Cell biology labs keep asking us for a way to grow one decent-sized culture straight on a microscope slide, then fix it, stain it and look at it on the same glass. So I'd like a one-well culture chamber slide with a lid: sterile, single-use, ready from the pack. It gets binned after one experiment, so it has to be cheap. Plan on 300,000 a year.

The floor must be a standard slide to ISO 8037-1, 76 x 26 x 1 mm, and ours vary by 0.1 in thickness. When the culture is done, the well has to come off by hand, without tools and with no push over 20 N. The glass must be left clean enough for a 24 x 50 mm coverslip to lie flat. We need at least 8 cm² of growing area, and 5 mL of liquid standing at least 5 mm below the rim. People also watch live cells from below with long-working-distance objectives, so they must see to within a millimetre of the growing area's edge. Leave at least 18 mm of the slide free for writing on.

It must not leak for three weeks at 37 °C in humid air with 5% CO2, or in a fridge at 4 °C. It sees water, medium and a brief rinse of ethanol while it's assembled. The lid has to let gas in and out, not draw liquid over the rim, and lift off easily with one hand. Labs stack these three high, and that shouldn't scratch the part they look through. Closed, with its lid on, it has to drop into our tray pocket, 90 x 38 mm and 18 mm high. We irradiate it in its pack, and it should keep three years on the shelf.

# The design

**What the seal really has to do**

The liquid hardly loads this product. 5 mL over about 960 mm² stands 5.2 mm deep, which is some 50 Pa at the glass. The seal's real task is to stay in contact all round while the glass varies by 0.1 mm either way and the plastic creeps for years in the pack. After that it must let go and leave nothing behind.

That last point rules out glue. The seal runs about 47 x 21 mm on the glass, so any residue would lie under a 24 x 50 mm coverslip and hold it up. I clamp a soft gasket onto bare glass.

**Where the clamp goes**

The first candidate is hooks on the chamber that snap under the slide. The chamber should be clear and cheap, which points to polystyrene. An arm from the top of the chamber's flange to the underside of the glass is only about 3.7 mm long. At 0.8 mm thick and moved 0.5 mm, it strains 1.5 x 0.8 x 0.5 / 3.7² = 4.4%. Clear PS breaks at two or three. Arms rooted higher up the wall would strain less, but share the next candidate's fault.

The second is a tray under the slide with springy upright arms. These spring back as soon as they are let go, so the user must hold both sides open and lift the chamber too.

I choose a polypropylene tray with a flap on each long side, on a living hinge. PP stands the fold, and an opened flap stays open. The tray needs a grade stabilised for irradiation. Slide, gasket and chamber stack on it, and the flaps hook over the chamber's flange.

The tray is 56 mm long, with one walled end and one open end. The slide butts against the closed end and stands 21.7 mm out of the other, which gives the writing area. Once the chamber is off, the slide draws out that way. The 1.5 mm floor has a window, 46.8 x 20.2 mm at its narrowest. Its edge lies just inside the gasket's line, so the glass is pressed almost directly over its support.

**A soft gasket**

The gasket is the spring of the clamp. A plain strip 1.6 mm wide in 20 Shore A silicone (modulus about 0.7 MPa), squeezed 22% over a 135 mm run, takes at least 0.7 x 0.22 x 216 mm² = 33 N. It takes more in practice, because its faces cannot spread freely. I make it a wedge instead: 1.6 mm wide at the back, 1.8 mm high, with a round tip 0.3 mm wide. I estimate 26 N for the same squeeze, still to be tested.

The seat stands 1.4 mm above the glass, so the squeeze is 0.4 mm. Glass of 0.9 or 1.1 mm moves that to 0.3 or 0.5 mm, or 17 to 28%, before the holder gives. The gasket's inner face carries the well's wall down to the glass, so there is no slit for cells and stain to collect in. A tongue wedges in a groove in the chamber, and the gasket leaves with the chamber. The chamber's foot hangs 0.5 mm above the glass outside the seal and is only a stop against pressing too far.

**Flaps that hold and let go**

Each flap is 35 mm long and hinged along its whole length by a web 0.3 mm thick. Half the clamp load over 35 x 0.3 mm is 13 / 10.5 = 1.2 MPa of mean tension, a modest figure for PP under lasting load. Three legs rise from the hinge to a finger wing. Between them are two hooks, each 10 mm wide, which bear on two rails on the flange's edge. The hooks are moulded 0.1 mm low, and the gasket's load draws them up.

A freshly folded hinge wants to open again, with an estimated 20 N mm. So each hook has a barb 0.4 mm deep that drops behind its rail, with a back sloped at 50 degrees. With 13 N a side, the slope gives 13 x tan 50° = 15.5 N inward, 3.5 mm above the hinge. Less 13 N x 0.9 mm of lift, that leaves about 43 N mm without friction, twice what is needed. At the 5.5 N a side (11 N in all) I expect after creep in a loose stack, it falls to 18 N mm, too little for a fresh hinge, so the hinge must be made weaker. A square back would not release by a push on the wing; this one rides over the rail as the chamber dips into its gasket. I estimate 14 N at the grip with friction, if the push is mostly outward, square to a lever of 6.2 mm. Straight down, the lever is only about 3 mm and the push nearly 30 N.

**Well and lid**

The well is 46.5 x 19.9 mm at its lower edge, or 9.2 cm². The rim stands 11.8 mm above the glass, which leaves about 6.5 mm above 5 mL. The wall is 1 mm thick at the rim.

The lid lies loose. If its ceiling sat flat on the rim, a wet rim could close the gap, so four pads hold it 0.2 mm up. Ribs in the skirt centre it and keep the skirt itself off the wall, so liquid is not drawn down between them. Six lugs on top, 0.5 mm high, carry the floor of the next unit clear of the window.

**Making it**

At 300,000 a year, moulds pay for themselves, and every plastic piece is shaped for a straight pull.

- **Holder:** injection moulded in medical PP, with its flaps spread 45 degrees. The windows between the legs let the lower half of the tool form the hooks without slides. The spread flaps also let the stack go straight in.
- **Chamber and lid:** injection moulded in medical PS in polished tools, with 0.5 to 1 degree of draft on the main walls. PS bears water, medium and brief ethanol. Acetone or xylene must wait until the chamber is off.
- **Gasket:** liquid silicone, moulded with the parting line at its back, so that no flash lies on the tip.
- **Slide:** borosilicate glass cut from float sheet, with ground edges and a 20 mm writing field printed on its free end. It costs more than soda-lime but gives off less alkali into the medium.

Assembly runs upside down in a nest. The chamber goes in rim down, the gasket is pressed home, and the slide is laid on. The holder goes over both and is pressed down while its flaps are folded shut. After an air leak test the unit is turned over, lidded, packed and irradiated.

**Check against the brief**

- Standard slide: met in size, and the bed is 26.6 mm wide at the glass. ISO 8037-1 also covers optical properties and marking. Borosilicate's refractive index, about 1.47, must be checked against it, and the glass changed to soda-lime if it falls outside.
- Clean glass for the coverslip: no adhesive touches it; silicone traces to be tested.
- Off by hand under 20 N: estimated at 14 N with the wing pushed outward, but missed, at nearly 30 N, if it is pushed straight down, and again in holding the chamber down against 26 N, and more on 1.1 mm glass. That calls for a lighter clamp, as set out at the end. To be tested.
- Growing area of 8 cm²: met, 9.2 cm² at the well's edge.
- 5 mL, 5 mm below the rim: met, about 6.5 mm.
- View to within 1 mm of the edge: met for a line of sight straight up: with the chamber at the end of its play, under 0.5 mm is hidden. The floor's edge also cuts into an objective's cone of light. That loss has to be worked out for the labs' objectives, and the window's edge bevelled if it is too great.
- 18 mm for writing: met, 21.7 mm.
- Tray pocket: met, at 77.7 x 33.5 x 15.8 mm with the slide home.
- Lid: it weighs about 2 g, so it lifts easily. The 0.2 mm gas gap is there; gas exchange and wicking are to be tested.
- Stacking: the window is kept clear while the units stand square, but the lugs do not locate the next unit. They need a step that does, or a unit that slides can tip onto the clear top. Stability three high is to be tested.
- No leaks for three weeks, at 37 °C and at 4 °C: to be tested.
- Sterility, irradiation and three years' shelf life: to be tested, once the pack and the dose are set.
- Cheap: not costed. There are five pieces, four of them moulded, and no screws or glue.

The weak spots come from the clamp. The short ends have no flaps, so the gasket is squeezed less there and relies on the stiffness of chamber and glass. I expect creep in the PP to take the load from 26 N to about 19 N, and to about 11 N if the stack is also 0.15 mm loose. The glass sees an estimated 14 MPa locally, at its edge beside the flaps' ends. That is above the 7 MPa usually allowed for lasting load, and a slide that cracks can cut the user and spill the culture. Before release a softer or slimmer gasket must bring the clamp load down to 13 N at most, on 1.1 mm glass too, with a weaker hinge that the barbs can still hold. An ageing test and the leak tests must then settle it. The model doesn't have these changes yet: it still has the 26 N gasket and the stronger hinge. The user has to hold the chamber down while opening the flaps, or the gasket tips it. With both flaps open the gasket pushes back with 26 N or more, so the chamber must be let up as the second one opens. After long storage the flaps take a set and need pushing part of the way.

design.py (build123d, millimetres) builds the pieces and their assembly, and ends with product, the parts list, where each made piece names the folder of its shop programs. Its other words: bodies: what moves as one, the first standing still; joins: how the copies of a body hold; joints: a tree, each at 0 in the pose drawn; after: joints that move first; loose: taken away before the rest moves; flexible: thin and springy; order: each copy with the way it comes from, and how far; show: about six seconds of the product at work; set: formed after fitting; comes_out: pulls right out; bends: pressed aside as the other moves; limbs: a latch, tab or flap that bends as part of its piece; yearly: how many are made in a year; spec: the ratings, loads, sizes and flows of such a product; turn: leaves its place by turning.

FILE: design.py
"""One-well cell culture chamber slide: a clear chamber, latched onto a glass slide over a gasket, and its lid."""
from math import asin, cos, degrees, radians, sin, tan

from build123d import *


DRAFT, WALL_DRAFT, LUG_DRAFT = 1, 0.5, 5
ROOT_R = 0.25

# Slide, to ISO 8037-1
SLIDE_L, SLIDE_W, SLIDE_T, SLIDE_R = 76, 26, 1, 1.5
FIELD_L = 20  # printed writing field
ARRIS = 0.15  # ground edges

# Holder
HOLDER_L, HOLDER_W, HOLDER_H, HOLDER_R = 56, 29.6, 4.5, 1
FLOOR_T = 1.5
BED_W, BED_END = 26.7, 26.4  # takes the 76 x 26 x 1 slide of ISO 8037-1, and pilots the chamber's flange
WINDOW_L, WINDOW_W, WINDOW_R = 47, 20.4, 1  # shows the whole growth area
BAY_L = 37  # room for a flap between the corner walls

# Flaps: a finger wing on three legs, with a hook between each two, on a sill that is hinged along its whole length
FLAP_L = 35
FLAP_OPEN, FLAP_FOLD = 45, 75  # as moulded, clear of the chamber; and folded down until the wing nears the bench
LIP_Y, LIP_T, LIP_R = 11.9, 0.8, 0.3
WING_Y, WING_Z, WING_T, GRIP_R = 16, 7.2, 1, 0.75  # the wing ends in a round grip
LEGS, LEG_W, LEG_T, NOSE_T = 3, 5, 0.8, 0.3
SILL_T, SILL_H, SILL_TOP = 0.65, 0.6, 0.25
WEB_T, WEB_H = 0.3, 1.5  # living hinge
BARB_H, BARB_NOSE, BARB_ANGLE = 0.4, 0.2, 50  # a flat lead-in, and a sloping back that holds and lets go
LIP_GIVE = 0.1  # the hooks are moulded this much low, and the gasket's load draws them up

# Chamber
RIM_L, RIM_W, RIM_R, CHAMBER_H, WALL = 49.6, 23, 2, 11.3, 1
WELL_L, WELL_W, WELL_R = 46.5, 19.9, 0.6  # 9.4 cm2 of growth area inside the gasket's tip
STEP_Z, STEP_H = 2.5, 0.5  # slope from the wall down to the well's edge
FLANGE_L, FLANGE_W, FLANGE_H, FLANGE_R, FLANGE_EDGE = 52.4, 26.2, 2.2, 2.5, 0.4
RIB_PITCH, RIB_D, RIB_OUT = 24, 1.4, 0.15
RAIL_W, RAIL_T, RAIL_H, RAIL_PLAY = 26.5, 0.65, 0.6, 0.3  # the barbs catch behind the rails
REBATE_W, LAND, GROOVE_W, GROOVE_H = 2, 0.6, 0.8, 0.7  # the gasket's seat, open to the well, and the groove in its roof
FOOT_GAP = 0.5  # outside the seal: the foot is only the overtravel stop

# Gasket of soft silicone, at its free size. Its inner face carries the well's wall on down to the glass.
SHORE_A = 20
BEAD_W, BEAD_H, BEAD_EDGE, TIP_W, TIP_OUT, TIP_R = 1.6, 1.8, 0.3, 0.3, 0.2, 0.15
SQUEEZE = 0.4  # 22% of the bead, which takes about 26 N in all
TONGUE_W, TONGUE_H, TONGUE_LEAD = 0.9, 0.55, 0.25  # wedges in the groove

# Lid
LID_L, LID_W, LID_H, LID_R, LID_T, LID_EDGE_R = 52.7, 26.1, 6.6, 2.5, 0.8, 1
LUG_L, LUG_W, LUG_H, LUG_IN = 4, 1, 0.5, 1.1
LID_RIB_D, LID_RIB_IN, END_RIB_PITCH = 1, 0.7, 11
PAD_D, PAD_H = 1.2, 0.2  # gas gap over the rim
LEAN_X, LEAN_OVER = 11.4, 1.1

# Heights and places
FOOT_Z = FLOOR_T + SLIDE_T + FOOT_GAP
RIM_Z = FOOT_Z + CHAMBER_H
LIP_Z = FOOT_Z + FLANGE_H + RAIL_H - LIP_GIVE
REBATE_H = BEAD_H - SQUEEZE - FOOT_GAP
LEG_Y, LEG_PITCH, RAIL_Y = BED_W / 2, (FLAP_L - LEG_W) / (LEGS - 1), RAIL_W / 2 - RAIL_T
HOOK_L, WEB_Y, SILL_Z = LEG_PITCH - LEG_W, LEG_Y + WEB_T, FLOOR_T + WEB_H
HINGE_Y, HINGE_Z = LEG_Y + WEB_T / 2, FLOOR_T + WEB_H / 2
SLIDE_X = BED_END - (HOLDER_H - FLOOR_T) * tan(radians(DRAFT)) - SLIDE_L / 2
CEILING = LID_H - LID_T


def down(z):
    """A sketch plane at height z that faces downward."""
    return Plane((0, 0, z), x_dir=(1, 0, 0), z_dir=(0, 0, -1))


def round_well(out):
    """Length, width and corner radius of the well's edge, moved outward."""
    return WELL_L + 2 * out, WELL_W + 2 * out, WELL_R + out


def stations(count):
    """Sketch planes across a flap, one leg's pitch apart."""
    return [Plane.YZ.offset((i - (count - 1) / 2) * LEG_PITCH) for i in range(count)]


def swung(y, z, angle):
    """A point of the back flap's section, turned outward about its hinge."""
    point = Vector(y - HINGE_Y, z - HINGE_Z).rotate(Axis.Z, -angle)
    return HINGE_Y + point.X, HINGE_Z + point.Y


def back_flap():
    """Shut. Once it is spread, the slope under each leg's nose stands along the mould's pull."""
    back_y, nose_z, under_z = LEG_Y + LEG_T, LIP_Z + LIP_T - NOSE_T, WING_Z - WING_T / 2
    wing = [(WING_Y, under_z), (WING_Y, under_z + WING_T), (LIP_Y, LIP_Z + LIP_T)]
    leg = [(LIP_Y, nose_z), (LEG_Y, nose_z - (LEG_Y - LIP_Y) * tan(radians(FLAP_OPEN + DRAFT))), (LEG_Y, SILL_Z), (WEB_Y, SILL_Z),
           (back_y, SILL_Z + (LEG_T - WEB_T) / 2), (back_y, LIP_Z + (under_z - LIP_Z) * LEG_T / (WING_Y - LEG_Y))]
    hook = [(LIP_Y, LIP_Z - BARB_NOSE), (RAIL_Y - BARB_H / tan(radians(BARB_ANGLE)), LIP_Z - BARB_H), (RAIL_Y, LIP_Z), (LEG_Y, LIP_Z)]
    with BuildPart() as flap:
        for count, width, below in ((LEGS, LEG_W, leg), (LEGS - 1, HOOK_L, hook)):
            with BuildSketch(*stations(count)) as section:
                Polygon(*wing, *below, align=None)
                fillet(section.vertices().sort_by_distance(wing[-1])[0], LIP_R)
                with Locations((WING_Y, WING_Z)):
                    Circle(GRIP_R)
            extrude(amount=width / 2, both=True)
    return flap.part


def make_holder(spread=0):
    """Latched; it leaves the mould with its flaps spread."""
    flap = back_flap().rotate(Axis((0, HINGE_Y, HINGE_Z), (-1, 0, 0)), spread)
    sill = [swung(y, z, spread) for y, z in ((WEB_Y, SILL_Z), (LEG_Y + SILL_T, SILL_Z + (SILL_T - WEB_T) / 2),
                                             (LEG_Y + SILL_TOP, SILL_Z + SILL_H), (LEG_Y, SILL_Z + SILL_H), (LEG_Y, SILL_Z))]
    with BuildPart() as holder:
        # Tray, open at the writing end and at the flaps
        with BuildSketch():
            RectangleRounded(HOLDER_L, HOLDER_W, HOLDER_R)
        extrude(amount=HOLDER_H, taper=DRAFT)
        with BuildSketch(down(HOLDER_H)):
            with Locations((BED_END - SLIDE_L / 2, 0)):
                Rectangle(SLIDE_L, BED_W)
            Rectangle(BAY_L, 2 * HOLDER_W)
        extrude(amount=HOLDER_H - FLOOR_T, taper=DRAFT, mode=Mode.SUBTRACT)
        # Window and waist
        with BuildSketch(down(HOLDER_H)):
            RectangleRounded(WINDOW_L, WINDOW_W, WINDOW_R)
            with GridLocations(0, 2 * HINGE_Y + HOLDER_W, 1, 2):
                Rectangle(BAY_L, HOLDER_W)
        extrude(amount=HOLDER_H, taper=DRAFT, mode=Mode.SUBTRACT)
        # The floor's edges, each with its living hinge and sill, and the flaps
        with BuildSketch(Plane.YZ) as web:
            Polygon((RAIL_Y, 0), (WEB_Y - FLOOR_T * tan(radians(DRAFT)), 0), (WEB_Y, FLOOR_T), *sill, (LEG_Y, FLOOR_T), (RAIL_Y, FLOOR_T), align=None)
            fillet([web.vertices().sort_by_distance(root)[0] for root in ((LEG_Y, FLOOR_T), sill[0])], ROOT_R)
            mirror(about=Plane.YZ)
        extrude(amount=FLAP_L / 2, both=True)
        add([flap, flap.mirror(Plane.XZ)])
    return holder.part


def make_slide():
    with BuildPart() as slide:
        with BuildSketch():
            RectangleRounded(SLIDE_L, SLIDE_W, SLIDE_R)
        extrude(amount=SLIDE_T)
        chamfer(slide.edges().filter_by(Plane.XY), ARRIS)
    return slide.part


def make_gasket():
    """Its back lies on z = 0; the bead points up and the tongue down."""
    inner, outer = LAND + (GROOVE_W - TONGUE_W) / 2, LAND + (GROOVE_W + TONGUE_W) / 2
    with BuildSketch() as well_edge:
        RectangleRounded(*round_well(0))
    with BuildPart() as gasket:
        with BuildSketch(Plane.YZ) as section:
            with Locations((WELL_W / 2, 0)):
                Polygon((0, 0), (inner, 0), (inner, -TONGUE_H), (outer, -TONGUE_H), (outer, 0),
                        (BEAD_W, 0), (BEAD_W, BEAD_EDGE), (TIP_OUT + TIP_W, BEAD_H), (TIP_OUT, BEAD_H), align=None)
            fillet(section.vertices().group_by(Axis.Y)[-1], TIP_R)
            chamfer(section.vertices().group_by(Axis.Y)[0], TONGUE_LEAD)
        sweep(path=well_edge.wire())
    return gasket.part


def make_chamber():
    spread = (CHAMBER_H - FLANGE_H) * tan(radians(WALL_DRAFT))
    with BuildPart() as chamber:
        # Flange and wall
        with BuildSketch():
            RectangleRounded(FLANGE_L, FLANGE_W, FLANGE_R)
        extrude(amount=FLANGE_H, taper=DRAFT)
        chamfer(chamber.edges().group_by(Axis.Z)[-1], FLANGE_EDGE)
        with BuildSketch(Plane.XY.offset(FLANGE_H)):
            RectangleRounded(RIM_L + 2 * spread, RIM_W + 2 * spread, RIM_R + spread)
        extrude(amount=CHAMBER_H - FLANGE_H, taper=WALL_DRAFT)
        fillet(chamber.faces().filter_by(Plane.XY).sort_by(Axis.Z)[1].inner_wires()[0].edges(), ROOT_R)
        # A rail under each hook; their ends locate the chamber between the legs
        with BuildSketch():
            with GridLocations(LEG_PITCH, RAIL_W - RAIL_T, LEGS - 1, 2):
                Rectangle(HOOK_L - 2 * RAIL_PLAY, RAIL_T)
        extrude(amount=FLANGE_H + RAIL_H, taper=WALL_DRAFT)
        # Well
        with BuildSketch(down(CHAMBER_H)):
            RectangleRounded(RIM_L - 2 * WALL, RIM_W - 2 * WALL, RIM_R - WALL)
        room = extrude(amount=CHAMBER_H - STEP_Z, taper=WALL_DRAFT, mode=Mode.SUBTRACT)
        extrude(room.faces().sort_by(Axis.Z)[0], amount=STEP_H, taper=45, mode=Mode.SUBTRACT)
        with BuildSketch(down(STEP_Z)):
            RectangleRounded(*round_well((STEP_Z - REBATE_H) * tan(radians(DRAFT))))
        extrude(amount=STEP_Z, taper=DRAFT, mode=Mode.SUBTRACT)
        # Round ribs
        with BuildSketch(Plane.XY.offset(FLANGE_H)):
            with GridLocations(RIB_PITCH, RIM_W + 2 * RIB_OUT - RIB_D, 2, 2):
                Circle(RIB_D / 2 + spread)
        extrude(amount=CHAMBER_H - FLANGE_H, taper=WALL_DRAFT)
        # Rebate for the gasket's bead, and groove for its tongue
        with BuildSketch():
            RectangleRounded(*round_well(REBATE_W))
        extrude(amount=REBATE_H, taper=LUG_DRAFT, mode=Mode.SUBTRACT)
        with BuildSketch(Plane.XY.offset(REBATE_H)):
            RectangleRounded(*round_well(LAND + GROOVE_W))
            RectangleRounded(*round_well(LAND), mode=Mode.SUBTRACT)
        extrude(amount=GROOVE_H, taper=DRAFT, mode=Mode.SUBTRACT)
        fillet(chamber.edges(Select.LAST).group_by(Axis.Z)[-1], ROOT_R)
    return chamber.part


def make_lid():
    with BuildPart() as lid:
        with BuildSketch():
            RectangleRounded(LID_L, LID_W, LID_R)
        extrude(amount=LID_H, taper=DRAFT)
        fillet(lid.edges().group_by(Axis.Z)[-1], LID_EDGE_R)
        with BuildSketch():
            RectangleRounded(LID_L - 2 * LID_T, LID_W - 2 * LID_T, LID_R - LID_T)
        extrude(amount=CEILING, taper=DRAFT, mode=Mode.SUBTRACT)
        fillet(lid.edges().filter_by_position(Axis.Z, CEILING, CEILING), ROOT_R)
        # Centring ribs in the skirt
        with BuildSketch(down(CEILING)):
            with GridLocations(RIB_PITCH, LID_W - 2 * LID_RIB_IN, 2, 2):
                Circle(LID_RIB_D / 2)
            with GridLocations(LID_L - 2 * LID_RIB_IN, END_RIB_PITCH, 2, 2):
                Circle(LID_RIB_D / 2)
        extrude(amount=CEILING, taper=DRAFT)
        # Pads that rest on the rim
        with BuildSketch(down(CEILING)):
            with GridLocations(RIB_PITCH, RIM_W - WALL, 2, 2):
                Circle(PAD_D / 2)
        extrude(amount=PAD_H, taper=LUG_DRAFT)
        # Lugs that keep what is stacked on the lid off its clear top
        with BuildSketch(Plane.XY.offset(LID_H - LUG_H)):
            with GridLocations(RIB_PITCH, LID_W - 2 * LUG_IN, 2, 2):
                RectangleRounded(LUG_L, LUG_W, ROOT_R)
            with GridLocations(LID_L - 2 * LUG_IN, 0, 2, 1):
                RectangleRounded(LUG_W, LUG_L, ROOT_R)
        extrude(amount=2 * LUG_H, taper=LUG_DRAFT)
    return lid.part


LEAN = degrees(asin(RIM_Z / (LID_L - LEAN_OVER)))
LID_X, LID_Z = LEAN_X + (LID_L / 2 - LEAN_OVER) * cos(radians(LEAN)), LID_L / 2 * sin(radians(LEAN))
SEAT_Z = RIM_Z + PAD_H - CEILING
REACH = 1 / (2 * tan(radians(LEAN / 2)))
LID_POLE = [LID_X / 2 + (LID_Z - SEAT_Z) * REACH, 0, (LID_Z + SEAT_Z) / 2 - LID_X * REACH]

# Handling
LID_CLEAR, LID_LIFT, CHAMBER_LIFT = 12, 25, 15
UNLATCHED = {"front flap": FLAP_OPEN, "back flap": FLAP_OPEN}
LID_GRIP = [LID_X, -LID_W / 2, LID_Z + LID_H / 2]
WING_GRIP = [0, -WING_Y, WING_Z + GRIP_R]
CHAMBER_GRIP = [-RIM_L / 2, 0, RIM_Z - CHAMBER_H / 4]
SLIDE_GRIP = [SLIDE_X - (SLIDE_L - FIELD_L) / 2, 0, FLOOR_T + SLIDE_T]


def flap(name, side):
    y0, y1 = sorted((side * RIM_W / 2, side * (WING_Y + WING_T)))
    x = (FLAP_L + BAY_L) / 4
    return {"name": name, "of": "Holder-1", "box": [[-x, y0, HINGE_Z], [x, y1, WING_Z + WING_T]],
            "at": [0, side * HINGE_Y, HINGE_Z], "axis": [-side, 0, 0], "range": [0, FLAP_FOLD]}


def act(name, joint, grip, at, hold, by, curve, source="worked"):
    return {"act": name, "joint": joint, "from": curve[0][0], "to": curve[-1][0], "grip": grip, "at": at, "hold": hold,
            "by": by, "curve": curve, "source": source}


product = {
    "name": "One-well cell culture chamber slide with lid",
    "yearly": 300000,
    "pieces": {
        # The holder is a thin clip, of which only the flaps are meant to flex. They are moulded spread, and folded shut after fitting
        "Holder": {"folder": "holder", "material": "PP medical", "finish": "translucent white plastic", "flexible": True, "set": True},
        "Slide": {"folder": "slide", "material": "borosilicate glass 3.3", "finish": "clear"},
        "Gasket": {"folder": "gasket", "material": "silicone", "finish": "#e8ece0 silicone"},
        "Chamber": {"folder": "chamber", "material": "PS medical", "finish": "clear"},
        "Lid": {"folder": "lid", "material": "PS medical", "finish": "clear"},
    },
    "bodies": {"holder": ["Holder-1"], "glass": ["Slide-1"], "well": ["Chamber-1", "Gasket-1"], "cover": ["Lid-1"]},
    "joins": [["Gasket-1", "Chamber-1", "press"]],
    # Living hinges, free at FLAP_OPEN. They yield at about 20 N mm; a barb under the gasket's load holds twice that without friction
    "limbs": [flap("front flap", -1), flap("back flap", 1)],
    # The hooks bear on the rails. As a barb rides over one, most of the give is the gasket's: the chamber dips 0.25
    "bends": [["Holder-1", "Chamber-1"]],
    "joints": [
        # The lid has no pivot: it lies loose, and a hand carries it along this path
        {"name": "lid", "type": "turn-slide", "on": "holder", "moves": "cover", "at": LID_POLE, "axis": [0, 0, 1], "about": [0, -1, 0],
         "range": {"slide": [0, LID_LIFT], "turn": [0, LEAN]}, "after": {"lid.slide": LID_CLEAR}, "loose": True},
        {"name": "chamber", "type": "slide", "on": "holder", "moves": "well", "at": [0, 0, FOOT_Z], "axis": [0, 0, 1],
         "range": [0, CHAMBER_LIFT], "comes_out": True, "after": UNLATCHED},
        {"name": "slide", "type": "slide", "on": "holder", "moves": "glass", "at": [0, 0, FLOOR_T], "axis": [-1, 0, 0],
         "range": [0, HOLDER_L], "comes_out": True, "after": {**UNLATCHED, "chamber": CHAMBER_LIFT}},
    ],
    # Built upside down in a nest; the holder is pressed home while its flaps are folded shut. The lid is packed on its seat
    "order": [
        {"put": ["Chamber-1"]},
        {"put": ["Gasket-1"], "from": [0, 0, -1], "travel": 5},
        {"put": ["Slide-1"], "from": [0, 0, -1], "travel": 5},
        {"put": ["Holder-1"], "from": [0, 0, -1], "travel": 10},
        {"put": ["Lid-1"], "from": [0, 0, 1], "travel": LID_LIFT},
    ],
    "show": [
        {"move": {"lid.slide": LID_CLEAR}, "seconds": 0.4},
        {"move": {"lid.turn": LEAN}, "seconds": 0.7},
        {"move": {"lid.slide": 0}, "seconds": 0.7},
        {"move": {"lid.slide": LID_LIFT}, "seconds": 0.8},
        {"move": {"lid.turn": 0}, "seconds": 0.6},
        {"move": UNLATCHED, "seconds": 0.8},
        {"move": {"chamber": CHAMBER_LIFT}, "seconds": 1},
        {"move": {"slide": 20}, "seconds": 1},
    ],
    "spec": {
        "mates": [["Slide-1", "slide"]],
        "wetted": ["Slide-1", "Gasket-1", "Chamber-1"], "meets": ["water", "ethanol"], "range_c": [4, 37], "grams": 10,
        "acts": [
            act("lift the lid", "lid.slide", "Lid-1", LID_GRIP, "Holder-1", [], [[0, 0.018], [LID_CLEAR, 0.018]]),
            act("carry the lid over the well", "lid.turn", "Lid-1", LID_GRIP, "Holder-1", [], [[0, 0.003], [LEAN, -0.002]]),
            act("set the lid down", "lid.slide", "Lid-1", LID_GRIP, "Holder-1", [], [[LID_CLEAR, -0.018], [0, -0.018]]),
            act("press a flap open", "front flap", "Holder-1", WING_GRIP, "Chamber-1", [["Holder-1", "Chamber-1"]],
                [[0, 0], [1, 12], [6, 14], [7, -1], [20, 0], [FLAP_OPEN, 0]]),
            # The gasket has already raised the chamber by the first 0.4 as the flaps let go
            act("lift the chamber off", "chamber", "Chamber-1", CHAMBER_GRIP, "Slide-1", ["cling of the gasket to the glass"],
                [[0, 0], [0.4, 0], [0.6, 2], [1.2, 0.025], [CHAMBER_LIFT, 0.025]], "usual value, 1 to 5 N"),
            act("draw the slide out", "slide", "Slide-1", SLIDE_GRIP, "Holder-1", [["Slide-1", "Holder-1"]], [[0, 0.015], [HOLDER_L, 0.015]]),
        ],
    },
}

if __name__ == "__main__":
    assembly = Compound(children=[
        Location((0, 0, 0)) * make_holder(),  # Holder-1
        Location((SLIDE_X, 0, FLOOR_T)) * make_slide(),  # Slide-1
        Location((0, 0, FOOT_Z + REBATE_H), (180, 0, 0)) * make_gasket(),  # Gasket-1
        Location((0, 0, FOOT_Z)) * make_chamber(),  # Chamber-1
        Location((LID_X, 0, LID_Z), (0, LEAN, 0)) * make_lid(),  # Lid-1
    ])
